We buy teaching equipment by open tender for a group of public technical colleges. We need a desktop robot that tilts a round plate to keep a loose ball at its middle, for courses in control and machine learning.

1. Volume: 500 robots a year.
2. The ball is a 40 mm table-tennis ball of 2.7 g. The plate is at least 200 mm across and carries up to 50 g anywhere on it.
3. At its working height the plate tilts at least 15° in every direction. It swings from full tilt one way to full tilt the other way within 0.2 s.
4. The level plate rises and falls through at least 50 mm, for exercises in height control.
5. The robot finds the ball by itself. Nothing may stand above the plate, since students gather round and place the ball by hand.
6. It stands within a 330 mm circle, parks no higher than 120 mm without the ball, and weighs at most 1.2 kg.
7. Our course software runs on a Raspberry Pi 4 B: 85 × 56 mm, four 2.7 mm holes on 58 × 49 mm. Its USB and network sockets stay in reach. The memory card can be changed without taking the housing apart.
8. It runs from our 24 V DC adapters, with a 5.5 × 2.5 mm plug and a 12 mm barrel, and never draws more than 55 W.
9. Students can steer the plate, choose a mode and read the status on the robot itself.
10. Students will grab the plate. That must break nothing, and the plate must go back on by hand.
11. It runs indoors, at up to 30 °C, for two hours on end.
12. A technician can change a motor or a circuit board with hand tools and no soldering.
13. The maker should have machining, sheet-metal work, plastics moulding, printing, laser cutting and electronics assembly, with outside suppliers for castings, springs, gears, plating, rubber and standard components.

# The design

**What a rolling ball asks of the plate**

I take a plate 225 mm across. On a 15° slope a hollow ball gains 0.6 × 9.81 × sin 15° = 1.5 m/s² and runs from middle to rim in 0.38 s. The plate must reverse in about half that, which is the brief's 0.2 s. The static load is small: the plate with its joints weighs about 1.5 N, and the payload 0.5 N. Hands are the rougher load.

**Three arms that fold inward**

| Choice | Option | At the brief's limits | Result |
|---|---|---|---|
| Moving the plate | Two-axis gimbal on a post | Tilts, but has no 50 mm lift | Out |
| | Six motors | 6 × 1.7 A × 6 V = 61 W stalled with the servos chosen below, over 55 W | Out |
| | Three motor arms | 31 W stalled; two tilts and lift | Chosen |
| Elbows | Folding outward | Reach 98.7 + 53.1 + 8.5 = 160 mm from the axis; 5 mm left for a housing | Out |
| | Folding inward | Stay over the base | Chosen |
| Finding the ball | Touch film on the plate | The ball presses with only 0.026 N | Out |
| | Camera below a clear plate | Nothing above the plate | Chosen |
| Plate joints | Screwed rod ends | Need a tool; a pull goes into the arms | Out |
| | Balls held by magnets | Let go by hand | Chosen |

The shoulders and the plate's joints lie on the same 98.7 mm radius. At 15° a joint moves 98.7 × sin 15° = 25.5 mm up or down. Two 55 mm links reach 110 mm. With the joints 80 mm over the shoulders, the highest needs 105.5 mm, and the lowest puts its lower link at 155° from the outward level, inside the 160° working limit.

**Looking up between the arms**

The lens lies 36 mm over the table. It must see 51° from the axis to reach the plate's rim at working height, and 67° at the lowest level. A 160° lens covers both if that angle holds across the picture's short side, which is to be tested. If it is the diagonal's, as is usual, a 4:3 picture's short side sees only about 0.6 × 80 = 48°, and a wider lens is needed. The dark funnel and the shell's opening leave just over 67° free. The elbows do cross the view: beyond a radius of 98 mm at working height, each hides a strip about 33 mm wide. The 40 mm ball still shows beside it.

**Shoulder torque, and a stop to measure from**

With the payload at the rim over one arm, that joint carries 0.50 + 0.54 = 1.04 N. Folded to the stop, the shoulder needs 1.04 N × 0.110 m × sin 75° = 0.11 N m, or about 0.13 N m with the links' own weight. A standard metal-geared servo is rated at 0.3 N m and stalls at 0.9 N m, so no further reducer is needed; its own two ball bearings carry the arm. A full swing turns one shoulder by 47°, which takes 47 / 426 = 0.11 s at no-load speed.

A clamping aluminium horn joins spline and lower link. Its 25 teeth can leave the link 7.2° off. Each servo's frame therefore has a rib that stops the link at 165°. The controller runs each arm gently onto it and stores the offset. At stall the rib takes 0.9 N m / 43 mm = 21 N.

**Elbows with little play**

Play at an elbow tilts the plate, so each has two flanged 8 × 12 × 3.5 mm ball bearings on a shouldered pin. A brass bush in the upper link lets the nut clamp only metal. A lug and a groove stop the elbow at 26° and 195°, so that an arm can't fall under itself with the plate off.

**Plate joints that let go**

An 8 mm steel ball sits in a 60° brass cone with a ring magnet behind it. The cone alone holds a push up to 60° off its axis, but an arm folded to its working limit pushes at 70°, so the magnet is needed for seating as well as for holding. Reversing the tilt in 0.2 s takes at least 4 × 0.524 / 0.2² = 52 rad/s², which adds about 0.5 N to the 1.04 N on a joint under the payload. Seating a folded arm then takes 1.54 N / cos 70° × (sin 70° / tan 60° − cos 70°) = 0.9 N.

Too strong a magnet does harm as well. Without its plate the robot weighs 9.8 − 1.5 = 8.3 N. If three magnets hold more than that, a straight pull lifts the robot too, and it can drop on a foot. A ring 3 mm thick that the ball enters would pull with about 4.5 N, or 13.5 N for three. The ring is therefore 2 mm thick and begins level with the ball's top. I estimate its pull at 1.8 N, still to be tested.

**Base, air and leads**

The body carries everything; the shell and funnel drop over the arms. The computer's sockets face a flat rear panel in a bay between two feet. A pod in another bay holds joystick, two buttons and display. The main board is a ring round the funnel and plugs onto the computer's header.

A 30 mm fan draws room air through a duct from the rear wall and blows it onto the computer's heat sink. With an estimated 1.4 W/K, the usual 14.4 W warms the inside by 10 K.

No cable runs on the arms, since the motors stay in the base. Servo, fan, supply and pod leads plug in from above. The camera's ribbon lies flat over the computer and never moves.

**Pieces and processes**

Five hundred sets and 1,500 arms a year repay moulds for the curved housing and the ribbed links.

| Piece | Material | Process | What it asks of the shape |
|---|---|---|---|
| Body, shell, funnel, pod cover, duct, servo frames, cap, buttons | ABS | Injection moulding | Even walls, draft; side cores for ports, duct and servo seats |
| Lower and upper links | PA6-GF30 | Injection moulding | Ribs open to one face; bearing seat reamed |
| Elbow pin | Stainless steel 303 | Turning | Shank, step and thread in one chucking |
| Ball stud | Steel 11SMnPb30, nickel-plated | Turning | Hexagon bar stays as the collar |
| Elbow bush, ball seats | Brass C360 | Turning | Knurl on the bush; bare cone in the seat |
| Plate, window | Acrylic | Laser cutting | Flat; the plate's seat pockets are milled |
| Hatch | ABS sheet | Laser cutting | Flat, two holes |
| Four boards | FR4 | Board making | Outlines follow their neighbours |

Servos, horns, bearings, balls, magnets, computer, camera, fan, joystick, inserts, pads and screws are bought.

**Building it and getting back in**

Inlet board, computer, camera and main board go into the body from above. Three finished arm units follow, each on three screws, then the pod. Funnel and shell are lowered over the raised arms, and six screws from below hold both. The plate goes on last.

To change a servo, the technician lifts off the plate, shell and funnel, unplugs the lead and takes out the arm unit. The arm is then set on its stop again. The pod's board and display change as one set.

**Against the brief**

- 500 a year: met by the processes above, all the maker's own except plating and board making.
- Plate and payload: met, 225 mm; 50 g at the rim needs about 0.13 N m of 0.3.
- Tilt: met, 15° all round at working height, with the shoulders between 109° and 155°.
- Swing in 0.2 s: not shown; 0.11 s before load and acceleration. Even acceleration peaks at 98.7 × 5.24 / 75.5 = 6.9 rad/s at the shoulder, 92 % of no-load speed, with little torque left. The motor's inertia must be worked in, a faster servo chosen if needed, and the swing tested.
- Lift: met, from 110 cos 70° = 38 mm to 110 cos 20° = 103 mm over the shoulders, 65 mm.
- Finding the ball: to be tested. At the lowest level the elbows' strips begin 67 mm from the middle.
- Circle: met, about 290 mm, set by the pod. Parked height: met, 97 mm.
- Mass: to be weighed; the estimate is 1.0 kg.
- Computer: met; sockets at the rear, card behind a hatch with two screws.
- Supply: jack met; behind 2.3 mm of panel and gap, a 12 mm barrel still fills its 9.5 mm depth. Power to be tested: (30.6 + 15.3 + 0.7) W at 88 % conversion is 53 W with all servos stalled. Below 85 %, the controller must limit their current.
- Controls on the robot: met, by joystick, menu button and display.
- Grabbing the plate: to be tested. Lifted at the rim over one joint, it should let go at about 2 N. Pulled straight up, three magnets hold 3 × 1.8 = 5.4 N, less than the 8.3 N that the rest of the robot weighs, so the plate should come away alone. Pressed down, a folded arm puts 106 / 43 = 2.5 times its load on the rib; what rib and gears bear must be worked out. Refitting by hand is to be tried, each magnet holding its ball while the next is set.
- Two hours at 30 °C: to be tested, for the servos too.
- Service: met, with screws and plugs; a spare servo must come with its keyed plug crimped on.

Three weak spots stay open. A press of about 11 N along the joystick (9.8 N × 60 mm / 52 mm) tips the robot about 2° onto its toes; the pod needs a leg just clear of the table. The servos have no brake, so the plate can sink when power goes; a reserve to park the arms first isn't in the model yet. They also have no outside encoder, so wear in their own sensors shows as tilt error; the buyer must say how much the courses allow before encoders are ruled out.

design.py (build123d, millimetres) builds the pieces and their assembly, and ends with product, the parts list, where each made piece names the folder of its shop programs. Part 1 of 3:

FILE: design.py
"""Ball-balancing robot: three servo arms tilt a clear plate over a camera."""

import math
from functools import cache

from build123d import *


def sin(angle):
    return math.sin(math.radians(angle))


def cos(angle):
    return math.cos(math.radians(angle))


def tan(angle):
    return math.tan(math.radians(angle))


def polar(r, angle):
    return r * cos(angle), r * sin(angle)


# Layout. An arm's or a bay's own axes are u (outward), v (across, anticlockwise) and z.
ARMS = {"front": -90, "right": 30, "left": 150}
POD_BAY, PORT_BAY, VENT_BAY = 210, 90, -30
SHOULDER_U, SHOULDER_Z = 98.7, 41  # the three plate joints lie on the same radius
LINK = 55
SERVO_UP, SERVO_DOWN = 90, 165  # the lower link's angle from the outward level; at 165 it lies on its stop, and the level plate is 1.5 mm over the shell
# The angle between the links at the elbow's stops. Shut, the upper link clears the horn. Open, it has the 11.3 degrees past straight that full tilt asks
# of an upright arm, and cannot fall under the lower link: lying on this stop, it clears frame and funnel by 3 mm all the way down.
ELBOW_SHUT, ELBOW_OPEN = 26, 195
PLATE_TILT, PLATE_DOWNHILL, PLATE_Z = 18.7, -66, 112.7
WORKING_Z = SHOULDER_Z + 80
BALL_D, BALL_WALL, BALL_AT = 40, 0.5, (-19, 36)  # on the plate

# Shell
SHELL_WALL = 2.4
FOOT_R, FOOT_LEAN, FOOT_Z = 141.7, 15, 1.5  # the robot stands on its pads: the toes clear the table by more than pad and mouldings scatter (0.8)
BEVEL_Z, BEVEL_LEAN, BEVEL_ROUND = 10, 16, 20
FOOT_KNEE_Z = 17  # below it the inside of a foot is nearly upright
DISH_R, DISH_Z, DISH_SLOPE, CREST = 54, 58.3, 15, 9
OPENING_R, OPENING_Z = 50, 55.4
HUB_R, BAY_FLAT, BAY_DRAFT, BAY_BLEND = 112.6, 102.2, 3, 30  # at the height of the arches
ARCH_Z, ARCH_TOP, ARCH_FOOT, ARCH_ROUND, TOE_ROUND = 67.7, 54.5, 84, 6, 15
SLOT_Z, SLOT_HALF, SLOT_DRAFT, SLOT_ROUND, SLOT_BEVEL, SLOT_U = 26.8, 12.8, 3, 3, 2, 33
SHELL_GAP = 0.4  # to the black pieces inside
SHELL_SCREWS = [(76, -30), (58, 44)]  # u, v at each arm
SHELL_BOSS_Z = 51

# Bosses for 2.9 mm thread-forming screws
BOSS_D, PILOT_D, CLEAR_D, HEAD_ROOM_D, DRAFT = 6.4, 2.3, 3.3, 7, 1

# Blind brass inserts, moulded in, so that the melt fills knurl and groove: thread, diameter, length, depth of the thread
LINK_INSERT, BODY_INSERT = (3, 4, 12, 9), (2.5, 3.5, 8, 6.5)
INSERT_GROOVE, INSERT_BOSS_D = (0.3, 1.5), 7  # depth, width

# Body
WALL = 2.2
FLOOR_Z, RIM_Z, BOWL_R, BOWL_LEAN, BOWL_ROUND = 3.5, 69, 109.8, 7, 21
LEDGE_Z, LEDGE_V = 24, (-26, 48.5)  # the shelf under each arm
LEG_U, LEG_D, LEG_DRAFT, PAD_D, PAD_H = 120, 21, 2, 16, 4
TOWER_Z, TOWER_WALL = 49, 1.8
PANEL_U, PANEL_HALF, PANEL_Z, PANEL_WALL = 97, 42, (9, 41.5), 2
BROW_Z, BROW_U, BROW_RISE = PANEL_Z[1] - 1.5, 120, 5  # the shelf over the panel, which rises outward
AIR_SLOT_Z, AIR_SLOT = 48.3, (36, 5.5)
JACK_V, LAMP_V, ROCKER_AT = -29.5, -22, (-29.5, 33.5)  # v, z on the panel
JACK_HOLE, ROCKER_CUT, LAMP_D = 8, (13.7, 8.5), 3
LAMP_AXIS = 2  # over the inlet board, which carries lamp and jack
INLET_Z, INLET_SCREWS = PANEL_Z[0] + WALL, [(43.5, 80.5), (41, 61.5)]  # the board's front edge rests on the panel's sill
VENT_RADII, VENT_W, VENT_SPAN = (88.5, 92.5, 96.5), 1.8, 28
OUTLET_RADII, OUTLET_BEARINGS, OUTLET_SPAN = [40 + 4.5 * k for k in range(9)], (-35, -9), 20  # two grilles in the floor, under the converters

# Power jack, for a 5.5 x 2.5 plug with a 12 mm barrel
DC_SOCKET_PIN = 2.45  # centre pin
DC_SOCKET_MOUTH = 6.4  # opening for the plug
DC_SOCKET_WIDE = 9  # body width
DC_SOCKET_HIGH = 11  # height of the front block
DC_SOCKET_BLOCK = 3.5  # length of the front block
DC_SOCKET_LEN = 14.5  # body length
DC_SOCKET_FRONT = 13.7  # from the origin to the front face
DC_SOCKET_AXIS = 6.5  # the plug's axis above the board
DC_SOCKET_DEEP = 9.5  # depth that the plug enters
DC_SOCKET_SLEEVE = 6  # from the origin forward to the sleeve's terminal
DC_SOCKET_SIDE = [4.7, 3]  # the switch's terminal: sideways, forward
DC_SOCKET_TAB = [2.4, 0.4, 3.5]  # terminals: width, thickness, length below the board

# Hatch in the floor, under the computer's memory card. It carries nothing
HATCH_AT, HATCH, HATCH_OPENING, HATCH_ROUND, HATCH_T, HATCH_GAP = (-9, 5), (30, 45), (25, 25), 4, 2, 0.25
HATCH_HOLES, HATCH_HOLE_D = [(side * 9, -side * 17.5) for side in (-1, 1)], 2.9
HATCH_SCREWS = [(HATCH_AT[0] + x, HATCH_AT[1] + y) for x, y in HATCH_HOLES]
HATCH_Z = FLOOR_Z + HATCH_T

# Pod. Its cover's own axes are s (down the slope), v and the top's normal, from the joystick.
POD_FLOOR, POD_RISE, POD_ROUND, POD_BLEND = (125, 0, 25), 8, 8, 2.5
POD_DRAFT, POD_LEAN = 9, 8  # its sides are drafted all round, and lean forward
POD_FRONT, POD_ARC, POD_HALF, POD_CORNER = 145, 122, 49, 15  # at POD_PLAN_Z
POD_PLAN_Z = 46
COVER_U, COVER_Z, COVER_SLOPE = 128.5, 53.3, 15
COVER_WALL, COVER_BEVEL, COVER_R, COVER_BLEND, COVER_GAP = 2.6, 2.2, 109.3, 10, 0.15
MOUND_R, MOUND_H, STICK_HOLE = 15, 2.4, 20
BUTTONS = [(-2.5, -34.5), (-2.5, -21)]
BUTTON_D, BUTTON_FLANGE, BUTTON_PLAY, BUTTON_TRAVEL, BUTTON_DISH = 10.4, 12.4, 0.2, 0.25, 0.6
POD_LASH = 0.4  # under the cover, over the buttons' flanges and the display, so that neither is pressed
WINDOW_AT, WINDOW, WINDOW_T, WINDOW_LEDGE = (-2.5, 29.5), (27, 9.6), 1, 1
CAP_D, CAP_TOP, CAP_H, CAP_NECK, STICK_TILT = 17.5, 11.5, 5, 9.4, 23
POD_BOARD_TOP, BOARD_T = -14.5, 1.6
POD_BOARD_SCREWS = [(s, side * v) for s, v in ((7, 15.5), (-14.5, 24)) for side in (-1, 1)]
COVER_SCREWS, COVER_BOSS_Z, COVER_WELL_D = [(-15, -35), (-15, 35)], -19, 10.2
COVER_TABS = [(-15, -46.6, -90), (-15, 46.6, 90), (15, 0, 0)]

# Funnel
FUNNEL_WALL, FUNNEL_R, SKIRT_R = 2, 49.6, 90
FUNNEL_Z, FUNNEL_FLOOR_R, LENS_HOLE_D = 31.5, 14.2, 13.5  # its flat floor, over the camera's board
LINER_GAP = 0.3
KEY_HOLE_D = 5  # in each trough's wall, on the shoulder's axis, for the spline screw's key

# Servo: standard case, 25-tooth spline
SERVO_L, SERVO_W, SERVO_EARS, SERVO_EAR_T, SERVO_AXIS = 40.4, 20, 54.5, 2.5, 10.1
SERVO_TOP, SERVO_BOTTOM, SERVO_HOLE_PITCH = 10, 26.7, (49.5, 10)
SERVO_COLLAR_D, SERVO_COLLAR_H, SPLINE_D, SPLINE_H, SPLINE_TEETH = 13, 1.6, 5.9, 3.8, 25
SERVO_V = 16  # the ears' underside
SERVO_HOLES = [(SERVO_AXIS - SERVO_L / 2 + a * SERVO_HOLE_PITCH[0] / 2, b * SERVO_HOLE_PITCH[1] / 2) for a in (-1, 1) for b in (-1, 1)]
HORN_REACH, HORN_HUB_D, HORN_TIP_D, HORN_ARM_T, HORN_T, HORN_SUNK = 24, 12, 7, 3.5, 7, 1.5

# Servo frame
FRAME_U, FRAME_V, FRAME_TOP, FRAME_ROUND, FRAME_FLOOR = (58, 119.4), 4.2, 54, 3, 2
STEP_U, STEP_Z = 56.2, 41  # the floor steps up over the main board
FRAME_SCREWS, FRAME_PIN, FRAME_PIN_D = [(64, -19), (123.5, -19), (123.5, 19)], (63, 9), 3
STOP_REACH, STOP_T = (40, 46), 2  # the rib that the lower link lies on at SERVO_DOWN: from and to along the link, thickness

# Links
LINK_W, RIM, RIB, RIB_PITCH, RIB_START = 17, 1.3, 1, 9.8, 10.5
LOWER_V, LOWER_SIDE, LOWER_RIDGE, LOWER_POCKET = -2.7, 4.9, 6, 3
UPPER_V, UPPER_SIDE, UPPER_RIDGE, UPPER_POCKET, UPPER_L, UPPER_ROUND = -2.2, 4, 5.6, 2.5, 45, 7
STUD_BOSS_D, STUD_BOSS_L = 7.2, 15
SPINE_H, FORK_ANGLE, FORK_L = 0.6, 55, 6.5  # the rib along each smooth face; on the upper link it forks at the stud's boss, and rings the nut
LUG_R, LUG_H, LUG_FROM, LUG_SPAN = 7.1, 2.3, -124, 30  # the elbow's stop, on the rim of the lower link's hub: inner radius, height, angles
LUG_PLAY = 0.3  # beside and over it, in the upper link's groove
BEARING_D, BEARING_BORE, BEARING_W, FLANGE_D, FLANGE_T, RACE_D = 12, 8, 3.5, 13.6, 0.8, 9.1  # MF128ZZ, a pair back to back
HUB_L, HUB_SHORT = 2 * (BEARING_W - FLANGE_T), 0.2  # the hub is short, so that the outer rings meet and the nut can't load the balls
HUB_BORE, HUB_LEAD = BEARING_D - 0.06, 0.4  # reamed; the flanges keep the pair in from both sides
NUT_AF, NUT_FLOOR = 7, 2.2  # ISO 10511 M4
RACE_Z = FLANGE_T - (UPPER_V - LOWER_V)  # the inner ring's face, in the upper link
BUSH_D, BUSH_FLANGE, BUSH_BORE = 11.5, 0.9, 4.05  # moulded into the upper link, between inner ring and nut, so that the nut clamps only metal
PIN_HEAD_D, PIN_HEAD_H, PIN_STEP, PIN_L, PIN_PLAY, PIN_HEX, PIN_THREAD = 9.8, 1.4, 0.2, 14.5, 0.02, 3, 4
PIN_SHANK, PIN_RUNOUT = 2 * BEARING_W - 0.4, 1.5  # the shank is short, so that the nut clamps the inner rings

# Plate and its joints
PLATE_D, PLATE_T, PLATE_OVER = 225, 3, 6  # PLATE_OVER: the underside over the joints' centres
TARGET_D, TARGET_ARC, ENGRAVED = 36, 34, 0.3  # three arcs round the centre, one toward each arm
JOINT_D, NECK_D, COLLAR_AF, COLLAR_T, STUD_THREAD, STUD_L = 8, 3, 7, 1.8, 3, 7
NECK_PLAY = 0.04  # for the retaining compound in the ball's hole
SEAT_D, SEAT_SUNK, SEAT_FLANGE, SEAT_NECK_D, SEAT_RIM = 13, 1, 4, 9, 1.6
SEAT_CONE, SEAT_BORE, SEAT_LEAD, SEAT_MOUTH = 60, 6, 120, 7.9  # the cone is bare brass, and the bore behind it holds the grease
MAGNET_D, MAGNET_HOLE, MAGNET_T, MAGNET_POCKET_D = 10, 4, 2, 10.2
MAGNET_Z = 4  # over the joint's centre: the ring begins level with the ball's top, and pulls it with about 1.8 N, so that three hold less than the robot weighs

# Computer: Raspberry Pi 4 B. Its own axes run from the corner by the power socket
PI_AT, PI_SIZE, PI_T = (19.6, 9.3, 17.6), (85, 56), 1.4
PI_HOLES = [(3.5, 3.5), (61.5, 3.5), (3.5, 52.5), (61.5, 52.5)]
PI_PORTS = [(9, 14.5, 16, 17.5), (27, 14.5, 16, 17.5), (45.75, 16, 13.6, 21.3)]  # place, width, height, depth
PI_OVERHANG, PI_HEADER, STANDOFF_L = 2.5, (32.5, 52.5), 11
PI_POE = (61.5, 46.4)  # the 2 x 2 PoE header, as tall as the 40-way one
SINK_AT, SINK, SINK_BASE, SINK_FINS = (38, 36), (40, 25, 5), 1.2, 10  # it covers processor and memory, reaches under the fan, and ends short of the PoE header

# Camera, fan and main board
CAMERA_Z, CAMERA_T, CAMERA_H, CAMERA_HOLES = 26, 1, 10, [(x, y) for x in (-10.5, 10.5) for y in (-12.5, 0)]
CAMERA_SCREWS = [CAMERA_HOLES[k] for k in (0, 2, 3)]  # on three pillars of the body; the memory card slides out under the fourth hole
CAMERA_PILOT_D = 1.55
FAN_AT, FAN_S, FAN_T, FAN_PITCH, FAN_BORE = (-10, 57), 30, 10, 24, 27.6
BOARD_Z = PI_AT[2] + PI_T + STANDOFF_L
BOARD_SCREWS = [(83.5, -3), (70, -43.5), (8, -43.5), (-56.5, -27), (27, 29)]
BOARD_HOLE_R = 24

# Air duct, from the slot over the ports to the fan's inlet
DUCT_Z, DUCT_WALL, DUCT_GAP, DUCT_BOSS_D = BOARD_Z + BOARD_T + FAN_T, 1.5, 0.4, 5.8
DUCT_NOSE, DUCT_FLARE = 13.6, 27  # from the fan's axis to the corners that clear its nuts; the angle at which one side widens to span the slot
DUCT_ROOF = [(40, 45), (53, 51.8), (69, 56.3), (112, 57.2)]  # y, z: it follows the funnel's underside

UP = (Align.CENTER, Align.CENTER, Align.MIN)
DOWN = (Align.CENTER, Align.CENTER, Align.MAX)


def turn(angle, u, v):
    return u * cos(angle) - v * sin(angle), u * sin(angle) + v * cos(angle)


def at_arms(points):
    return [turn(angle, u, v) for angle in ARMS.values() for u, v in points]


def on_pi(x, y):
    return PI_AT[0] - y, PI_AT[1] + x


def outline(*points):
    """A face through corners (x, y) or (x, y, radius)."""
    with BuildSketch() as face:
        Polygon(*[p[:2] for p in points], align=None)
        for p in points:
            if len(p) > 2:
                fillet(face.vertices().sort_by_distance((*p[:2], 0))[0], p[2])
    return face.sketch


def turned(*points):
    """A profile of (r, z) or (r, z, radius), revolved about z."""
    with BuildPart() as solid:
        with BuildSketch(Plane.XZ):
            add(outline(*points))
        revolve(axis=Axis.Z)
    return solid.part


def peg(d, z0, z1, draft=DRAFT):
    """A cone that is d across at z0 and grows toward z1."""
    return turned((0, z0), (d / 2, z0), (d / 2 + abs(z1 - z0) * tan(draft), z1), (0, z1))


def block(x0, x1, y0, y1, z0, z1):
    return Solid.make_box(x1 - x0, y1 - y0, z1 - z0, Plane((x0, y0, z0)))


def flared(plan, z0, z1, angle):
    """A prism that has this plan at z1 and narrows downward to z0."""
    with BuildPart() as solid:
        extrude(Pos(0, 0, z1) * plan, amount=z1 - z0, dir=(0, 0, -1))
        draft([f for f in solid.faces() if abs(f.normal_at().Z) < 0.1], Plane.XY.offset(z1), -angle)
    return solid.part


def sector(r0, r1, start, span):
    """A part of a ring about the origin."""
    with BuildSketch() as face:
        with BuildLine():
            inner, outer = (CenterArc((0, 0), r, start, span) for r in (r0, r1))
            Line(inner @ 0, outer @ 0)
            Line(inner @ 1, outer @ 1)
        make_face()
    return face.sketch


def along_u(section, u0, u1):
    """A prism along x with this section in (y, z)."""
    with BuildPart() as solid:
        with BuildSketch(Plane.YZ.offset(u0)):
            add(section)
        extrude(amount=u1 - u0)
    return solid.part


def three(shape, first=ARMS["front"]):
    return [shape.rotate(Axis.Z, first + 120 * k) for k in range(3)]


def edges_between(part, first, second):
    """The edges where a face of one list meets a face of the other."""
    others = [e for face in second for e in face.edges()]
    return [e for face in first for e in face.edges() if any(e.is_same(o) for o in others)]


# ---------------------------------------------------------------- shell

def foot_r(z, inset=0):
    return FOOT_R - inset / cos(FOOT_LEAN) - z * tan(FOOT_LEAN)


def dish_z(r, inset=0):
    return DISH_Z - inset / cos(DISH_SLOPE) + (r - DISH_R) * tan(DISH_SLOPE)


def crest(inset=0):
    """The rounded corner between dish and feet, as (r, z, radius)."""
    z = dish_z(foot_r(0, inset), inset) / (1 + tan(DISH_SLOPE) * tan(FOOT_LEAN))
    return foot_r(z, inset), z, CREST - inset


@cache
def shell_plan(inset):
    """Three flats across the bays, blended into the round hub."""
    grow = (ARCH_Z + 2) * tan(BAY_DRAFT) - inset
    with BuildPart() as plan:
        with BuildSketch(Plane.XY.offset(-2)) as face:
            RegularPolygon(BAY_FLAT + grow, 3, major_radius=False, rotation=ARMS["front"])
            with Locations(Rot(0, 0, ARMS["front"])):
                Circle(HUB_R + grow)
            fillet([v for v in face.vertices() if math.hypot(v.X, v.Y) < FOOT_R], BAY_BLEND + inset)
        extrude(amount=90, taper=BAY_DRAFT)
    return plan.part


@cache
def shell_room(inset):
    """What lies inside the shell, inset from its outer faces."""
    knee = foot_r(FOOT_KNEE_Z, inset)
    with BuildPart() as room:
        add(turned((0, -1), (knee + (FOOT_KNEE_Z + 1) * tan(DRAFT), -1), (knee, FOOT_KNEE_Z), crest(inset), (0, dish_z(0, inset))))
        add(shell_plan(inset), mode=Mode.INTERSECT)
    return room.part


def slot_half(z, more=0):
    return SLOT_HALF + more + (z - SLOT_Z) * tan(SLOT_DRAFT)


def bevel_cut(part, edge, size):
    """The strip that a chamfer takes off this edge."""
    faces = [f for f in part.faces() if any(e.is_same(edge) for e in f.edges())]
    sections = []
    for k in range(7):
        p = edge @ (k / 6)
        a, b = (f.normal_at(p) * size for f in faces)
        sections.append(Wire.make_polygon([p + a / 2 - b * 1.5, p + b / 2 - a * 1.5, p + a + b]))
    return Solid.make_loft(sections)


@cache
def shell_skin():
    """The shell's outer body, with the arms' slots and the central opening."""
    bevel = lambda z: foot_r(BEVEL_Z) + (z - BEVEL_Z) * tan(BEVEL_LEAN)
    with BuildPart() as bevels:
        add(turned((0, 0), (bevel(0), 0), (bevel(80), 80), (0, 80)).rotate(Axis.Z, PORT_BAY))
        add(shell_plan(0), mode=Mode.INTERSECT)
        fillet([e for e in bevels.edges() if 30 < e.center().Z < 50 and math.hypot(e.center().X, e.center().Y) > FOOT_R], BEVEL_ROUND)
    slot = along_u(outline((-slot_half(90), 90), (-SLOT_HALF, SLOT_Z, SLOT_ROUND), (SLOT_HALF, SLOT_Z, SLOT_ROUND), (slot_half(90), 90)), SLOT_U, 150)
    with BuildPart() as skin:
        add(turned((SLOT_U + 5, FOOT_Z), (foot_r(FOOT_Z), FOOT_Z), crest(), (SLOT_U + 5, dish_z(SLOT_U + 5))).rotate(Axis.Z, PORT_BAY))
        add(three(slot), mode=Mode.SUBTRACT)
        outer = [f for f in skin.faces() if f.geom_type in (GeomType.CONE, GeomType.TORUS)]
        walls = [f for f in skin.faces() if f not in outer and f.bounding_box().min.Z > SLOT_Z - 1]
        add([bevel_cut(skin.part, e, SLOT_BEVEL) for e in edges_between(skin.part, outer, walls)], mode=Mode.SUBTRACT)
        add(bevels.part, mode=Mode.INTERSECT)
        rise = (DISH_Z - OPENING_Z) / (DISH_R - OPENING_R)
        add(turned((0, 20), (OPENING_R - 2, 20), (OPENING_R, OPENING_Z), (DISH_R + 5, DISH_Z + 5 * rise), (0, DISH_Z + 5 * rise)).rotate(Axis.Z, ARMS["front"]), mode=Mode.SUBTRACT)
    return skin.part


@cache
def arches():
    right = [(ARCH_TOP, ARCH_Z, ARCH_ROUND), (ARCH_FOOT, FOOT_Z - 0.05, TOE_ROUND), (ARCH_FOOT + 12, FOOT_Z - 0.05), (ARCH_FOOT + 12, -1)]
    with BuildPart() as arch:
        add(along_u(outline(*right, *[(-p[0], *p[1:]) for p in right[::-1]]), 85, 200))
        Cylinder(HUB_R - 7, 200, mode=Mode.SUBTRACT)
    return three(arch.part, PORT_BAY)


@cache
def shell_bosses():
    bosses = []
    for x, y in at_arms(SHELL_SCREWS):
        with BuildPart() as boss:
            with Locations((x, y)):
                add(peg(BOSS_D, SHELL_BOSS_Z, dish_z(math.hypot(x, y), SHELL_WALL / 2)))
                add(peg(PILOT_D, SHELL_BOSS_Z + 10, SHELL_BOSS_Z, 0.5), mode=Mode.SUBTRACT)
                add(peg(PILOT_D - 0.4, SHELL_BOSS_Z + 0.7, SHELL_BOSS_Z, 45), mode=Mode.SUBTRACT)
        bosses.append(boss.part)
    return bosses


@cache
def make_shell():
    with BuildPart() as shell:
        add(shell_skin())
        add(shell_room(SHELL_WALL), mode=Mode.SUBTRACT)
        add(arches(), mode=Mode.SUBTRACT)
        add(shell_bosses())
    return shell.part


# ---------------------------------------------------------------- pod

POD = Rot(0, 0, POD_BAY)
COVER_IN_POD = Pos(COVER_U, 0, COVER_Z) * Rot(0, COVER_SLOPE, 0)
COVER = POD * COVER_IN_POD


def pod_floor(inset):
    return Plane(POD_FLOOR, z_dir=(-sin(POD_RISE), 0, cos(POD_RISE))).offset(inset)


@cache
def pod_prism(inset):
    """The pod's leaning sides, in the bay's axes."""
    top = POD_PLAN_Z + 30
    grow = (top - POD_PLAN_Z) * tan(POD_DRAFT) - inset
    with BuildSketch() as plan:
        with Locations(Location((POD_FRONT - POD_ARC, 0), 180)):
            Circle(POD_ARC + grow)
        with Locations((78, 0)):
            Rectangle(100, 2 * (POD_HALF + grow), align=(Align.MIN, Align.CENTER), mode=Mode.INTERSECT)
        fillet(plan.vertices().group_by(Axis.X)[-1], POD_CORNER + grow)
    return flared(plan.sketch, 8, top, POD_DRAFT).rotate(Axis((POD_FRONT, 0, POD_PLAN_Z), (0, 1, 0)), POD_LEAN)


def pod_tub(inset):
    with BuildPart() as tub:
        add(pod_prism(inset))
        split(bisect_by=pod_floor(inset))
        fillet([e for e in tub.faces().sort_by(Axis.Z)[0].edges() if e.center().X > 95], POD_ROUND - inset)
    return tub.part


@cache
def pod_top(inset):
    """All that lies under the pod's sloping top and its blend into the body's wall."""
    with BuildPart() as top:
        with Locations(COVER_IN_POD * Pos(-120, 0, -inset)):
            Box(360, 300, 120, align=DOWN)
        Cylinder(COVER_R - inset, 140, align=UP, rotation=(0, 0, 180))
        fillet(top.edges().filter_by(GeomType.ELLIPSE).group_by(Axis.Z)[-1], COVER_BLEND + inset)
    return top.part


def mound(inset):
    edge, top = STICK_HOLE / 2 + 1, MOUND_H - inset
    with BuildPart() as hill:
        with BuildSketch(Plane.XZ):
            with BuildLine():
                side = ThreePointArc((edge, top), ((edge + MOUND_R) / 2, top - 0.68 * MOUND_H), (MOUND_R, -inset))
                Polyline(side @ 1, (MOUND_R, -inset - 1), (0, -inset - 1), (0, top), side @ 0)
            make_face()
        revolve(axis=Axis.Z)
    return hill.part


@cache
def make_pod_cover():
    with BuildPart() as blank:
        add(pod_prism(0))
        add(pod_top(0), mode=Mode.INTERSECT)
        sides = [f for f in blank.faces() if -0.5 < f.normal_at().Z < -0.1]
        tops = [f for f in blank.faces() if f.normal_at().Z > -0.01 and f.center().X > 100]
        chamfer(edges_between(blank.part, sides, tops), COVER_BEVEL)
        add(pod_top(COVER_WALL), mode=Mode.SUBTRACT)
        split(bisect_by=Plane.XY.offset(RIM_Z), keep=Keep.BOTTOM)
    with BuildPart() as cover:
        add(blank.part.transform_shape(Plane(COVER_IN_POD).forward_transform))
        add(mound(0))
        add(mound(COVER_WALL), mode=Mode.SUBTRACT)
        add(peg(STICK_HOLE, -COVER_WALL, MOUND_H + 1, 2), mode=Mode.SUBTRACT)
        with BuildSketch(Plane.XY.offset(-BUTTON_DISH)):  # the buttons share a shallow dish with a bevelled rim
            SlotCenterPoint([(a + b) / 2 for a, b in zip(*BUTTONS)], BUTTONS[0], BUTTON_D + 2)
        extrude(amount=1.5, taper=-55, mode=Mode.SUBTRACT)
        with BuildSketch(Plane.XY.offset(MOUND_H)):
            with Locations(*BUTTONS):
                Circle(BUTTON_D / 2 + BUTTON_PLAY)
            with Locations(WINDOW_AT):
                SlotOverall(*(w - 2 * WINDOW_LEDGE for w in WINDOW), rotation=90)
        extrude(amount=-MOUND_H - COVER_WALL - 0.1, mode=Mode.SUBTRACT)
        with BuildSketch(Plane.XY.offset(-WINDOW_T - 0.2)):
            with Locations(WINDOW_AT):
                SlotOverall(*(w + 0.5 for w in WINDOW), rotation=90)
        extrude(amount=3, mode=Mode.SUBTRACT)
        with BuildSketch(Plane.XY.offset(-COVER_WALL - 2.2)):  # tabs that locate it between the pod's walls
            for s, v, angle in COVER_TABS:
                with Locations(Location((s, v), angle)):
                    Rectangle(1.3, 7, align=(Align.MAX, Align.CENTER))
        extrude(amount=2.8)
        with Locations(*POD_BOARD_SCREWS):
            add(peg(4.4, POD_BOARD_TOP, -COVER_WALL + 0.8))
            add(peg(1.5, POD_BOARD_TOP + 9, POD_BOARD_TOP, 0.55), mode=Mode.SUBTRACT)
        with Locations(*COVER_SCREWS):
            add(peg(BOSS_D - 0.6, COVER_BOSS_Z, -COVER_WALL + 1))
            add(peg(PILOT_D - 0.2, COVER_BOSS_Z + 15, COVER_BOSS_Z, 0.55), mode=Mode.SUBTRACT)
    return cover.part


# ---------------------------------------------------------------- body

PORTS = Rot(0, 0, PORT_BAY)
PI_INSERTS = [Pos(*on_pi(*p), PI_AT[2]) for p in PI_HOLES]
HATCH_INSERTS = [Location((*p, HATCH_Z), (180, 0, 0)) for p in HATCH_SCREWS]
INLET_TOP = INLET_Z + BOARD_T


def bowl(inset, top):
    r = lambda z: BOWL_R - inset / cos(BOWL_LEAN) + (z - RIM_Z) * tan(BOWL_LEAN)
    return turned((0, FLOOR_Z + inset), (r(FLOOR_Z + inset), FLOOR_Z + inset, BOWL_ROUND - inset), (r(top), top), (0, top)).rotate(Axis.Z, ARMS["front"])


def ledge(inset, top):
    """The box behind a foot, which holds the servo."""
    bottom = LEDGE_Z - WALL + inset
    lean = (top - bottom) * tan(DRAFT)
    low, high = LEDGE_V[0] + inset, LEDGE_V[1] - inset
    return along_u(outline((low, bottom), (high, bottom), (high + lean, top), (low - lean, top)), 80, 150)


def panel_u(z, inset=0):
    return PANEL_U - inset + (z - sum(PANEL_Z) / 2) * tan(DRAFT)


def on_panel(v, z, inset=0):
    """A place on the rear panel, with its z pointing out."""
    return PORTS * Location(Plane((panel_u(z, inset), v, z), (0, -1, 0), (cos(DRAFT), 0, -sin(DRAFT))))


def paneled_bowl(inset, top):
    """The bowl, squared off at the rear so that the sockets have a flat panel."""
    front, half, wall = PANEL_U + 1.2 - inset, PANEL_HALF - inset, min(inset, PANEL_WALL)
    brow = BROW_Z + inset
    with BuildPart() as solid:
        add(bowl(inset, top))
        add(flared(outline((60, -half), (front + 0.2, -half, 4 - wall), (front + 0.2, half, 4 - wall), (60, half)), PANEL_Z[0] + inset, PANEL_Z[1] + 6, DRAFT).rotate(Axis.Z, PORT_BAY))
        with BuildSketch(Plane.XZ.rotated((0, 0, PORT_BAY))):
            add(outline((panel_u(0, wall), 0), (BROW_U, 0), (BROW_U, brow + BROW_RISE), (panel_u(brow, wall), brow)))
        extrude(amount=60, both=True, mode=Mode.SUBTRACT)
    return solid.part


@cache
def body_room():
    """The inside of the body and all that lies above its rims."""
    with BuildPart() as clear:
        add(ledge(-0.5, RIM_Z + 5))
        add(shell_room(SHELL_WALL + SHELL_GAP).rotate(Axis.Z, -ARMS["front"]), mode=Mode.SUBTRACT)
        add(block(0, 104, -60, 60, 0, 90), mode=Mode.SUBTRACT)
        add(ledge(WALL, RIM_Z + 5))
        with Locations((LEG_U, 0)):
            add(peg(LEG_D - 2 * WALL, FLOOR_Z + WALL + 0.5, LEDGE_Z + 1, LEG_DRAFT))
    with BuildPart() as pod:
        add(pod_prism(-COVER_GAP))
        add(pod_top(COVER_WALL), mode=Mode.SUBTRACT)
        add(pod_tub(WALL))
    with BuildPart() as room:
        add(paneled_bowl(WALL, RIM_Z + 5))
        add(three(clear.part))
        add(pod.part.rotate(Axis.Z, POD_BAY))
    return room.part


@cache
def body_skin():
    with BuildPart() as arm:
        add(ledge(0, RIM_Z))
        add(block(135, 160, -60, 60, 0, 90), mode=Mode.SUBTRACT)
        with Locations((LEG_U, 0)):
            add(peg(LEG_D, FLOOR_Z, LEDGE_Z - 1, LEG_DRAFT))
            add(peg(PAD_D + 0.4, PAD_H, FLOOR_Z - 1, 10), mode=Mode.SUBTRACT)
        with Locations(*FRAME_SCREWS[1:]):
            add(peg(BOSS_D, LEDGE_Z - 10, LEDGE_Z - 1))
    with BuildPart() as skin:
        add(paneled_bowl(0, RIM_Z + 2))
        add(pod_tub(0).rotate(Axis.Z, POD_BAY))
        split(bisect_by=Plane.XY.offset(RIM_Z), keep=Keep.BOTTOM)
        round_faces = [f for f in skin.faces() if f.geom_type in (GeomType.CONE, GeomType.TORUS) and f.area > 5000]
        pod_faces = [f for f in skin.faces() if f not in round_faces and f.center().X < -40 and f.center().Z < RIM_Z - 1]
        fillet(edges_between(skin.part, round_faces, pod_faces), POD_BLEND)
        add(three(arm.part))
    return skin.part


def cover_screw_seats():
    return [COVER * Pos(s, v, COVER_BOSS_Z) for s, v in COVER_SCREWS]


def well_at(seat):
    """Where an upright well leaves room for the slanting screw, as (x, y)."""
    return tuple((seat * Pos(0, 0, -9)).position)[:2]


def insert_room(size):
    """What an insert takes up, down from its mouth on z = 0."""
    _, d, length, _ = size
    r, root, upper, lower = d / 2, d / 2 - INSERT_GROOVE[0], (INSERT_GROOVE[1] - length) / 2, (-INSERT_GROOVE[1] - length) / 2
    return turned((0, 0), (r, 0), (r, upper), (root, upper), (root, lower), (r, lower), (r, -length), (0, -length))


def hatch_plan(more):
    with BuildSketch() as plan:
        with Locations(HATCH_AT):
            RectangleRounded(*(w + 2 * more for w in HATCH), HATCH_ROUND + more)
    return plan.sketch


@cache
def body_bosses():
    """What stands on the floors, with the holes that open upward."""
    root = FLOOR_Z + WALL / 2
    with BuildPart() as bosses:
        extrude(Pos(0, 0, root) * hatch_plan(HATCH_GAP + WALL), amount=HATCH_Z + WALL - root, taper=DRAFT)
        with Locations(*HATCH_SCREWS):
            add(peg(INSERT_BOSS_D, HATCH_Z + BODY_INSERT[2] + 1.5, root))
        with Locations(*at_arms(SHELL_SCREWS)):
            add(peg(HEAD_ROOM_D + 2 * TOWER_WALL, TOWER_Z, root))
            add(peg(CLEAR_D, TOWER_Z - WALL - 1, TOWER_Z + 1), mode=Mode.SUBTRACT)
        for top, places, hole in pillars():
            with Locations(*places):
                add(peg(BOSS_D, top, root, 1.5))
                add(peg(hole, top - 8.5, top, 0.5), mode=Mode.SUBTRACT)
                add(peg(hole - 0.4, top - 0.7, top, 45), mode=Mode.SUBTRACT)
        with Locations(*[on_pi(*p) for p in PI_HOLES]):
            add(peg(INSERT_BOSS_D, PI_AT[2], root))
        with Locations(*INLET_SCREWS):
            add(peg(4.8, INLET_Z, FLOOR_Z + WALL - 0.1))
        for seat in cover_screw_seats():
            with BuildPart(mode=Mode.PRIVATE) as tower:
                with Locations(well_at(seat)):
                    add(peg(COVER_WELL_D + 2 * TOWER_WALL, seat.position.Z + 3, 15))
                split(bisect_by=Plane(POD * Location(pod_floor(WALL / 2))))
                split(bisect_by=Plane(seat), keep=Keep.BOTTOM)
            add(tower.part)
    return bosses.part


def pillars():
    """Tall bosses for the servo frames, the main board and the camera: top, places, hole."""
    return [(LEDGE_Z, at_arms(FRAME_SCREWS[:1]), PILOT_D), (LEDGE_Z, at_arms([FRAME_PIN]), FRAME_PIN_D + 0.1), (BOARD_Z, BOARD_SCREWS, PILOT_D),
            (CAMERA_Z, CAMERA_SCREWS, CAMERA_PILOT_D - 0.1)]


@cache
def ledge_holes():
    """Pilot holes that reach into a floor: for the servo frames and the inlet board."""
    with BuildPart() as holes:
        with Locations(*at_arms(FRAME_SCREWS[1:])):
            add(peg(PILOT_D, LEDGE_Z - 8.3, LEDGE_Z + 1, 0.5))
        with Locations(*INLET_SCREWS):
            add(peg(1.55, INLET_Z - 5, INLET_Z + 1, 0.5))
    return holes.part


@cache
def body_underside():
    """The hatch's seat, screw wells, corings and vents, all open downward."""
    with BuildPart() as holes:
        extrude(Pos(0, 0, FLOOR_Z) * hatch_plan(HATCH_GAP), amount=HATCH_T, taper=DRAFT)
        with BuildSketch(Plane.XY.offset(FLOOR_Z)):
            with Locations(HATCH_AT):
                RectangleRounded(*HATCH_OPENING, HATCH_ROUND)
        extrude(amount=HATCH_T + WALL + 1, taper=DRAFT)
        with Locations(*[on_pi(*p) for p in PI_HOLES]):
            add(peg(3.6, PI_AT[2] - BODY_INSERT[2] - 1.8, 0, 1.5))
        with Locations(*at_arms(SHELL_SCREWS)):
            add(peg(HEAD_ROOM_D, TOWER_Z - WALL, 0))
        for top, places, _ in pillars():
            with Locations(*places):
                add(peg(3.6, top - 10, 0, 1.5))
        for seat in cover_screw_seats():
            with BuildPart(mode=Mode.PRIVATE) as well:
                with Locations(well_at(seat)):
                    add(peg(COVER_WELL_D, seat.position.Z, 18))
                split(bisect_by=Plane(seat * Pos(0, 0, -2)), keep=Keep.BOTTOM)
                with Locations((seat * Pos(0, 0, -1)).position):
                    add(peg(CLEAR_D + 0.5, 2, -3))
            add(well.part)
        for bay, radii, span in ((VENT_BAY, VENT_RADII, VENT_SPAN), *((bearing, OUTLET_RADII, OUTLET_SPAN) for bearing in OUTLET_BEARINGS)):
            with BuildSketch() as slots:
                for r in radii:
                    with BuildLine(mode=Mode.PRIVATE) as arc:
                        CenterArc((0, 0), r, bay - span / 2, span)
                    SlotArc(arc.edge(), VENT_W + 0.4)
            extrude(slots.sketch, amount=16, taper=1)
    return holes.part


@cache
def port_holes():
    """Openings of the rear panel, which a side core forms."""
    with BuildPart() as holes:
        with BuildSketch(Plane.YZ.offset(PANEL_U - PANEL_WALL - 0.5)):
            for y, width, height, _ in PI_PORTS:
                with Locations((y - PI_AT[0], PI_AT[2] + PI_T + height / 2)):
                    Rectangle(width + 0.8, height + 0.8)
            with Locations((JACK_V, INLET_TOP + DC_SOCKET_AXIS)):
                Circle(JACK_HOLE / 2)
            with Locations((LAMP_V, INLET_TOP + LAMP_AXIS)):
                Circle(LAMP_D / 2 + 0.2)
            with Locations(ROCKER_AT):
                Rectangle(*ROCKER_CUT)
        extrude(amount=PANEL_WALL + 2)
        with BuildSketch(Plane.YZ.offset(PANEL_U + 5)):
            with Locations((0, AIR_SLOT_Z)):
                SlotOverall(*AIR_SLOT)
        extrude(amount=10)
    return holes.part.rotate(Axis.Z, PORT_BAY)


@cache
def make_body():
    with BuildPart() as body:
        add(body_skin())
        add(body_room(), mode=Mode.SUBTRACT)
        add(body_bosses())
        add([ledge_holes(), body_underside(), port_holes()], mode=Mode.SUBTRACT)
        with Locations(*PI_INSERTS, *HATCH_INSERTS):
            add(insert_room(BODY_INSERT), mode=Mode.SUBTRACT)
    return body.part


@cache
def make_hatch():
    with BuildPart() as hatch:
        with BuildSketch():
            RectangleRounded(*HATCH, HATCH_ROUND)
            with Locations(*HATCH_HOLES):
                Circle(HATCH_HOLE_D / 2, mode=Mode.SUBTRACT)
        extrude(amount=HATCH_T)
    return hatch.part


# ---------------------------------------------------------------- air duct (in the body's axes)

DUCT_FLOOR = FAN_AT[1] + FAN_S / 2 - DUCT_WALL, panel_u(DUCT_Z, PANEL_WALL + DUCT_GAP)  # from the fan's opening to the shelf over the panel
FAN_HOLES = [(FAN_AT[0] + a * FAN_PITCH / 2, FAN_AT[1] + b * FAN_PITCH / 2) for a in (-1, 1) for b in (-1, 1)]
FAN_SCREWS, DUCT_SCREWS = FAN_HOLES[::2], FAN_HOLES[1::2]


def duct_hood(inset):
    """The duct's sides and roof, inset from their outer faces, and running on through the rear wall."""
    half, far = FAN_S / 2 - inset, DUCT_ROOF[-1][0] - FAN_AT[1]
    corner, neck = (DUCT_NOSE - inset) * math.sqrt(2) - half, FAN_PITCH / 2 + inset * tan(DUCT_FLARE / 2)
    roof = [(y, z - inset * math.hypot(1, (z1 - z) / (y1 - y))) for (y, z), (y1, z1) in zip(DUCT_ROOF, [*DUCT_ROOF[1:], DUCT_ROOF[-2]])]
    with BuildPart() as hood:
        with BuildSketch(Plane.XY.offset(DUCT_Z)):
            with Locations(FAN_AT):
                add(outline((-corner, -half), (corner, -half), (half, -corner), (half, neck), (half + (far - neck) * tan(DUCT_FLARE), far),
                            (-half - (far - neck) * tan(DRAFT), far), (-half, neck), (-half, -corner)))
        extrude(amount=20, taper=DRAFT)
        add(along_u(outline((roof[0][0], DUCT_Z - 1), *roof, (roof[-1][0], DUCT_Z - 1)), -50, 50), mode=Mode.INTERSECT)
    return hood.part


@cache
def duct_passage():
    """The air's way, and the pilot holes in the two bosses that stand in it."""
    near, far = DUCT_FLOOR
    floor = outline((near, DUCT_Z - 1), (far, DUCT_Z - 1), (far, DUCT_Z + DUCT_WALL - 0.2), (near, DUCT_Z + DUCT_WALL + 0.1))
    with BuildPart() as passage:
        add(duct_hood(DUCT_WALL))
        add(along_u(floor, -50, 50), mode=Mode.SUBTRACT)
        with Locations(*DUCT_SCREWS):
            add(peg(DUCT_BOSS_D, DUCT_Z - 1, DUCT_Z + 20, 0.5), mode=Mode.SUBTRACT)
            add(peg(PILOT_D - 0.1, DUCT_Z + 12, DUCT_Z, 0.5))
            add(peg(PILOT_D - 0.4, DUCT_Z + 0.7, DUCT_Z, 45))
    return passage.part


@cache
def duct_limit():
    """The duct's mouth follows the inside of the rear wall and of the shelf over the panel."""
    shelf = BROW_Z + WALL + DUCT_GAP
    with BuildPart() as limit:
        add(bowl(WALL + DUCT_GAP, RIM_Z))
        add(along_u(outline((DUCT_FLOOR[1], 0), (BROW_U, 0), (BROW_U, shelf + BROW_RISE), (DUCT_FLOOR[1], shelf)), -50, 50), mode=Mode.SUBTRACT)
    return limit.part


@cache
def make_air_duct():
    with BuildPart() as duct:
        add(duct_hood(0))
        add(duct_passage(), mode=Mode.SUBTRACT)
        add(duct_limit(), mode=Mode.INTERSECT)
    return duct.part


# ---------------------------------------------------------------- funnel

UNDER_SHELL = SHELL_WALL + LINER_GAP
LINER_Z = LEDGE_Z + FRAME_FLOOR + LINER_GAP
FUNNEL_FOOT_Z = FUNNEL_Z - FUNNEL_WALL


@cache
def funnel_envelope():
    """All that lies under the funnel's face and under the shell."""
    with BuildPart() as envelope:
        add(turned((0, LINER_Z - 1), (foot_r(LINER_Z - 1, UNDER_SHELL), LINER_Z - 1), crest(UNDER_SHELL), (FUNNEL_R, dish_z(FUNNEL_R, UNDER_SHELL)),
                   (FUNNEL_FLOOR_R, FUNNEL_Z), (0, FUNNEL_Z)).rotate(Axis.Z, PORT_BAY))
    return envelope.part


def trough(more, u0):
    return along_u(outline((-slot_half(LINER_Z, more), LINER_Z), (slot_half(LINER_Z, more), LINER_Z), (slot_half(90, more), 90), (-slot_half(90, more), 90)), u0, 150)


@cache
def funnel_openings():
    """The arms' troughs and the wells round the shell's bosses."""
    with BuildPart() as notch:
        add(trough(LINER_GAP, SLOT_U - 3))
        split(bisect_by=Plane((SLOT_U, 0, 43), z_dir=(cos(SLOT_DRAFT), 0, sin(SLOT_DRAFT))))
        fillet([e for e in notch.edges() if e.center().X < SLOT_U + 2 and 40 < e.center().Z < 80], SLOT_ROUND)
    with BuildPart() as openings:
        add(three(notch.part))
        with Locations(*at_arms(SHELL_SCREWS)):
            add(peg(BOSS_D + 0.4, SHELL_BOSS_Z, 90, 2))
            add(peg(CLEAR_D, TOWER_Z, SHELL_BOSS_Z + 1))
    return openings.part


@cache
def funnel_moulding():
    with BuildPart() as liners:
        add(trough(LINER_GAP + FUNNEL_WALL, SLOT_U - 3))
        with BuildSketch(Plane.XZ):  # over the main board
            add(outline((0, 20), (STEP_U + 0.4, 20), (STEP_U, STEP_Z - FUNNEL_WALL), (SLOT_U - 1.8, STEP_Z - FUNNEL_WALL), (SLOT_U - 2.8, 91), (0, 91)))
        extrude(amount=30, both=True, mode=Mode.SUBTRACT)
        with BuildSketch(Plane.XZ):  # round the servo and its frame
            add(outline((STEP_U - 2, 20), (FRAME_U[1] + 0.8, 20), (FRAME_U[1] + 0.2, FRAME_TOP - 1, 2), (FRAME_U[0] + 1, FRAME_TOP - 1, 2), (FRAME_U[0] - 0.2, STEP_Z - FUNNEL_WALL),
                        (STEP_U - 2, STEP_Z - FUNNEL_WALL)))
        extrude(amount=-30, mode=Mode.SUBTRACT)
    with BuildPart() as funnel:
        add(turned((0, FUNNEL_FOOT_Z), (FUNNEL_FLOOR_R + 1, FUNNEL_FOOT_Z),
                   (FUNNEL_R + 0.8, dish_z(FUNNEL_R + 0.8, UNDER_SHELL + FUNNEL_WALL)), (SKIRT_R, dish_z(SKIRT_R, UNDER_SHELL + FUNNEL_WALL)),
                   (SKIRT_R + 1, 80), (0, 80)).rotate(Axis.Z, PORT_BAY))
        add(three(liners.part))
        with Locations(*at_arms(SHELL_SCREWS)):
            add(peg(BOSS_D + 0.4 + 2 * TOWER_WALL, TOWER_Z, 70, 2))
        add(funnel_envelope(), mode=Mode.INTERSECT)
        add(funnel_openings(), mode=Mode.SUBTRACT)
    return funnel.part


def key_holes():
    """Where each hole enters a trough's wall, with z pointing in."""
    return [Rot(0, 0, angle) * Location((SHOULDER_U, -slot_half(SHOULDER_Z, LINER_GAP + FUNNEL_WALL), SHOULDER_Z), (-90, 0, 0)) for angle in ARMS.values()]


@cache
def make_funnel():
    with BuildPart() as funnel:
        add(funnel_moulding())
        with Locations(*key_holes()):
            Cylinder(KEY_HOLE_D / 2, 3 * FUNNEL_WALL, mode=Mode.SUBTRACT)
        Hole(LENS_HOLE_D / 2)
    return funnel.part


# ---------------------------------------------------------------- servo frame (origin under the shoulder's axis)

FRAME_SEAT_V = SERVO_V - SERVO_EAR_T


def on_frame(u, v):
    return u - SHOULDER_U, v


@cache
def frame_corings():
    """Screw holes and pockets in the posts, open toward the servo's ears."""
    axis_z = SHOULDER_Z - LEDGE_Z
    with BuildPart() as corings:
        with BuildSketch(Plane.XZ.offset(-FRAME_SEAT_V)):
            with Locations((FRAME_U[0] - SHOULDER_U + 5, axis_z - 1.7), (FRAME_U[1] - SHOULDER_U - 5.1, axis_z - 1.7)):
                RectangleRounded(6.4, 25.4, 0.8)
        extrude(amount=FRAME_SEAT_V - FRAME_V - 2, taper=DRAFT)
        with Locations(*[Location((x, FRAME_SEAT_V, axis_z + z), (90, 0, 0)) for x, z in SERVO_HOLES]):
            add(peg(BOSS_D - 1, 0, 8), mode=Mode.SUBTRACT)
            add(peg(PILOT_D, 7.6, 0, 0.5))
    return corings.part


def under_step():
    """The room under the floor's raised end."""
    u, z = STEP_U - SHOULDER_U, STEP_Z - LEDGE_Z - FRAME_FLOOR
    with BuildPart() as room:
        with BuildSketch(Plane.XZ):
            add(outline((-200, -1), (u + 0.3, -1), (u, z, 0.6), (-200, z)))
        extrude(amount=100, both=True)
    return room.part


def link_stop():
    """A rib on the floor's raised end, its top along the lower link's edge."""
    edge = Plane((0, 0, SHOULDER_Z - LEDGE_Z), z_dir=(sin(SERVO_DOWN), 0, -cos(SERVO_DOWN))).offset(-LINK_W / 2)
    near, far = (turn(SERVO_DOWN, reach, LINK_W / 2)[0] for reach in STOP_REACH)
    with BuildPart() as rib:
        with BuildSketch(Plane.XY.offset(STEP_Z - LEDGE_Z)):
            with Locations((near, LOWER_V - 0.5)):
                Rectangle(near - far, STOP_T, align=Align.MAX)
        extrude(amount=6, taper=DRAFT)
        split(bisect_by=edge, keep=Keep.BOTTOM)
    return rib.part

@cache
def make_servo_frame():
    (u0, _), (u1, _) = on_frame(FRAME_U[0], 0), on_frame(FRAME_U[1], 0)
    top, sill, half = FRAME_TOP - LEDGE_Z, SHOULDER_Z - LEDGE_Z - SERVO_W / 2 - 0.25, SERVO_V
    near, far = SERVO_AXIS + 0.25, SERVO_AXIS - SERVO_L - 0.25
    with BuildPart() as cradle:
        with BuildSketch(Plane.XY.offset(FRAME_FLOOR)):
            add(outline((u0, FRAME_V, FRAME_ROUND), (u1, FRAME_V, FRAME_ROUND), (u1, FRAME_SEAT_V + 3), (u0, FRAME_SEAT_V + 3)))
        extrude(amount=top - FRAME_FLOOR, taper=0.6)
        fillet([e for e in cradle.faces().sort_by(Axis.Z)[-1].edges() if e.center().Y < FRAME_SEAT_V], FRAME_ROUND - 1)
        split(bisect_by=Plane.XZ.offset(-FRAME_SEAT_V))
        with BuildSketch(Plane.XZ):
            add(outline((far, sill), (near, sill), (near + 0.3, top + 1), (far - 0.3, top + 1)))
        extrude(amount=-30, mode=Mode.SUBTRACT)
    with BuildPart() as step:
        nose, back = SLOT_U + 0.5 - SHOULDER_U, STEP_U + FRAME_FLOOR + 0.4 - SHOULDER_U
        extrude(outline((nose, -SLOT_HALF, SLOT_ROUND), (back, -SLOT_HALF), (back, SLOT_HALF), (nose, SLOT_HALF, SLOT_ROUND)), amount=STEP_Z - LEDGE_Z, taper=0.6)
        add(under_step(), mode=Mode.SUBTRACT)
    with BuildPart() as frame:
        with BuildSketch():  # the floor of the arm's trough
            add(outline((u0 - 1, -half, 1), (40, -half), (40, half), (u0 - 1, half, 1)))
            for u, v in FRAME_SCREWS:
                SlotCenterPoint(on_frame(u, v - math.copysign(3, v)), on_frame(u, v), 7.4)
            with Locations((-SHOULDER_U, 0)):
                Circle(foot_r(LEDGE_Z + FRAME_FLOOR, SHELL_WALL + SHELL_GAP), mode=Mode.INTERSECT)
            with Locations(*[on_frame(*p) for p in FRAME_SCREWS]):
                Circle(CLEAR_D / 2, mode=Mode.SUBTRACT)
        extrude(amount=FRAME_FLOOR)
        add([cradle.part, step.part, link_stop()])
        with BuildSketch():
            with Locations(((near + far) / 2, (FRAME_V + FRAME_SEAT_V) / 2)):
                RectangleRounded(SERVO_L - 2, 5, 1)
        extrude(amount=sill - 2, taper=DRAFT, mode=Mode.SUBTRACT)
        add(frame_corings(), mode=Mode.SUBTRACT)
        with Locations(on_frame(*FRAME_PIN)):  # clocks the frame
            add(turned((0, -3), (FRAME_PIN_D / 2 - 0.5, -3), (FRAME_PIN_D / 2, -2.5), (FRAME_PIN_D / 2, 0), (0, 0)))
        with Locations(on_frame(LEG_U, 0)):  # pilot in the body's leg
            r = LEG_D / 2 - WALL + 0.4
            add(turned((r - 1.5, 0), (r - 1.4, -2), (r - 0.5, -2), (r, -1.5), (r, 0)))
    return frame.part


# ---------------------------------------------------------------- links (along x, ribbed face on z = 0)

def roof(side, ridge):
    """Keeps a link's smooth face, which rises to a ridge."""
    fall = (ridge - side) / (LINK_W / 2)
    return along_u(outline((-12, -5), (12, -5), (12, ridge - 12 * fall), (0.4, ridge), (-0.4, ridge), (-12, ridge - 12 * fall)), -20, 80)


def lattice(field, start, step):
    """The triangular pockets that fall within the field."""
    rise = RIB_PITCH * sin(60)
    with BuildSketch() as pockets:
        for k in range(-1, 6):
            for side in (-1, 1):
                with Locations((start + step * k * RIB_PITCH, side * rise * 2 / 3)):
                    RegularPolygon(rise / 3 - RIB / 2, 3, major_radius=False, rotation=-90 * side)
                with Locations((start + step * (k + 0.5) * RIB_PITCH, side * rise / 3)):
                    RegularPolygon(rise / 3 - RIB / 2, 3, major_radius=False, rotation=90 * side)
        add(field, mode=Mode.INTERSECT)
    return [f for f in pockets.faces() if f.area / f.outer_wire().length > 0.33]


def horn_plan(more):
    hub, tip = HORN_HUB_D / 2 + more, HORN_TIP_D / 2 + more
    lean = math.degrees(math.acos((hub - tip) / HORN_REACH))
    (x0, y0), (x1, y1) = polar(hub, lean), polar(tip, lean)
    with BuildSketch() as plan:
        with BuildLine():
            ThreePointArc((x0, y0), (-hub, 0), (x0, -y0))
            Line((x0, -y0), (HORN_REACH + x1, -y1))
            ThreePointArc((HORN_REACH + x1, -y1), (HORN_REACH + tip, 0), (HORN_REACH + x1, y1))
            Line((HORN_REACH + x1, y1), (x0, y0))
        make_face()
    return plan.sketch


@cache
def make_lower_link():
    with BuildSketch() as field:
        SlotCenterPoint((LINK / 2, 0), (LINK, 0), LINK_W - 2 * RIM)
        add(horn_plan(0.15 + RIM), mode=Mode.SUBTRACT)
        with Locations((LINK, 0)):
            Circle(LINK_W / 2 - 0.3, mode=Mode.SUBTRACT)
    with BuildPart() as link:
        with BuildSketch():
            SlotCenterPoint((LINK / 2, 0), (LINK, 0), LINK_W)
        extrude(amount=LOWER_RIDGE + 1, taper=DRAFT)
        add(roof(LOWER_SIDE, LOWER_RIDGE), mode=Mode.INTERSECT)
        with BuildSketch(Plane.XY.offset(LOWER_SIDE)):  # the spine, between horn screw and bearing
            with Locations((HORN_REACH, 0)):
                Rectangle(LINK - HORN_REACH, RIB, align=(Align.MIN, Align.CENTER))
        extrude(amount=LOWER_RIDGE - LOWER_SIDE + SPINE_H)
        extrude(lattice(field.sketch, LINK - RIB_START, -1), amount=LOWER_POCKET, mode=Mode.SUBTRACT)
        extrude(horn_plan(0.15), amount=HORN_SUNK, mode=Mode.SUBTRACT)
        with BuildSketch():  # cored out under the horn
            SlotCenterPoint((HORN_REACH / 2, 0), (7.5, 0), 5)
        extrude(amount=LOWER_POCKET, taper=DRAFT, mode=Mode.SUBTRACT)
        with Locations((0, 0, LOWER_RIDGE + SPINE_H), (HORN_REACH, 0, LOWER_RIDGE + SPINE_H)):
            CounterBoreHole(CLEAR_D / 2, 3.1, 2 + SPINE_H)
        with Locations((LINK, 0)):  # the bearings' seat, with a lead-in and a face for the flange at each end
            r, face = HUB_BORE / 2, HUB_L - HUB_SHORT
            add(turned((0, 0), (r + HUB_LEAD, 0), (r, HUB_LEAD), (r, face - HUB_LEAD), (r + HUB_LEAD, face), (FLANGE_D / 2 + 0.2, face),
                       (FLANGE_D / 2 + 1.5, LOWER_RIDGE + 1), (0, LOWER_RIDGE + 1)), mode=Mode.SUBTRACT)
        with BuildSketch():  # the elbow's stop lug
            with Locations((LINK, 0)):
                add(sector(LUG_R, LINK_W / 2, LUG_FROM, LUG_SPAN))
        extrude(amount=-LUG_H)
    return link.part


STUD = Location((UPPER_L, 0, -UPPER_V), (0, 90, 0))  # the mouth of the upper link's insert


def lug_groove():
    """In the upper link's ribbed face. Its ends are the elbow's two stops; it is open only toward the elbow's crook."""
    start, span = -(LUG_FROM + LUG_SPAN + 180 - ELBOW_SHUT), LUG_SPAN + ELBOW_OPEN - ELBOW_SHUT
    with BuildPart() as groove:
        with BuildSketch():
            add(sector(LUG_R - LUG_PLAY, LINK_W / 2 + LUG_PLAY, start, span))
            with Locations((0, LINK_W / 2 - 1)):  # squares off the rim where the groove leaves it
                Rectangle(4.4, 2, align=Align.MIN)
        extrude(amount=LUG_H - (UPPER_V - LOWER_V) + LUG_PLAY)
    return groove.part


def bush_room():
    under = NUT_FLOOR - BUSH_FLANGE
    return turned((0, RACE_Z), (RACE_D / 2, RACE_Z), (RACE_D / 2, under), (BUSH_D / 2, under), (BUSH_D / 2, NUT_FLOOR), (0, NUT_FLOOR))


def upper_plan(inset):
    half, end = LINK_W / 2 - inset, UPPER_L - inset
    with BuildSketch() as plan:
        Circle(half)
        add(outline((0, -half), (end, -half, UPPER_ROUND - inset), (end, half, UPPER_ROUND - inset), (0, half)))
    return plan.sketch


@cache
def make_upper_link():
    with BuildSketch() as field:
        add(upper_plan(RIM))
        Circle(LINK_W / 2 - 0.3, mode=Mode.SUBTRACT)
    with BuildPart() as spine:
        with BuildSketch(Plane.XY.offset(UPPER_SIDE - 0.5)):
            Rectangle(UPPER_L - 1, RIB, align=(Align.MIN, Align.CENTER))
            RegularPolygon(NUT_AF / 2 + 0.16 + RIB, 6, major_radius=False)
            with Locations(*[Location((UPPER_L - STUD_BOSS_L, 0), side * FORK_ANGLE) for side in (-1, 1)]):
                Rectangle(FORK_L, RIB, align=(Align.MIN, Align.CENTER))
        extrude(amount=UPPER_RIDGE)
        add(roof(UPPER_SIDE + SPINE_H, UPPER_RIDGE + SPINE_H), mode=Mode.INTERSECT)
    with BuildPart() as link:
        extrude(upper_plan(0), amount=UPPER_RIDGE + 2, taper=DRAFT)
        add(roof(UPPER_SIDE, UPPER_RIDGE), mode=Mode.INTERSECT)
        add(spine.part)
        extrude(lattice(field.sketch, RIB_START, 1), amount=UPPER_POCKET, mode=Mode.SUBTRACT)
        with Locations(Location((UPPER_L - 0.15, 0, -UPPER_V), (0, 90, 0))):
            add(turned((0, 0), (STUD_BOSS_D / 2 - 1, 0), (STUD_BOSS_D / 2, -1.2), (STUD_BOSS_D / 2, 2 - STUD_BOSS_L), (STUD_BOSS_D / 2 - 1.5, -STUD_BOSS_L), (0, -STUD_BOSS_L)))
        add([STUD * insert_room(LINK_INSERT), lug_groove()], mode=Mode.SUBTRACT)
        add(turned((0, 0), (FLANGE_D / 2 + 0.4, 0), (FLANGE_D / 2 + 0.3, RACE_Z + 0.3), (0, RACE_Z + 0.3)), mode=Mode.SUBTRACT)  # clears the bearing's flange
        with BuildSketch(Plane.XY.offset(UPPER_RIDGE + 1)):
            RegularPolygon(NUT_AF / 2 + 0.16, 6, major_radius=False)
        extrude(amount=NUT_FLOOR - UPPER_RIDGE - 1, taper=DRAFT, mode=Mode.SUBTRACT)
        add(bush_room(), mode=Mode.SUBTRACT)
    return link.part


# ---------------------------------------------------------------- turned pieces

STUD_FREE = LINK - UPPER_L  # from the collar's seat to the ball's centre
RELIEF_D, RELIEF_W = 2.3, 2


@cache
def make_ball_stud():
    """The collar's seat lies on z = 0. The neck bottoms in the ball's hole, at the ball's centre."""
    r, neck = STUD_THREAD / 2, (NECK_D - NECK_PLAY) / 2
    with BuildPart() as stud:
        add(turned((0, -STUD_L), (r - 0.35, -STUD_L), (r, 0.35 - STUD_L), (r, -RELIEF_W), (RELIEF_D / 2, -RELIEF_W), (RELIEF_D / 2, 0), (neck, 0),
                   (neck, STUD_FREE - 0.3), (neck - 0.3, STUD_FREE), (0, STUD_FREE)))
        with BuildSketch():
            RegularPolygon(COLLAR_AF / 2, 6, major_radius=False)
        extrude(amount=COLLAR_T)
    return stud.part


@cache
def make_elbow_bush():
    """In the upper link's axes. The flange's rim is knurled."""
    with BuildPart() as bush:
        add(bush_room())
        Hole(BUSH_BORE / 2)
    return bush.part


SEAT_TOP = PLATE_OVER + SEAT_SUNK
SEAT_APEX = JOINT_D / 2 / sin(SEAT_CONE / 2)
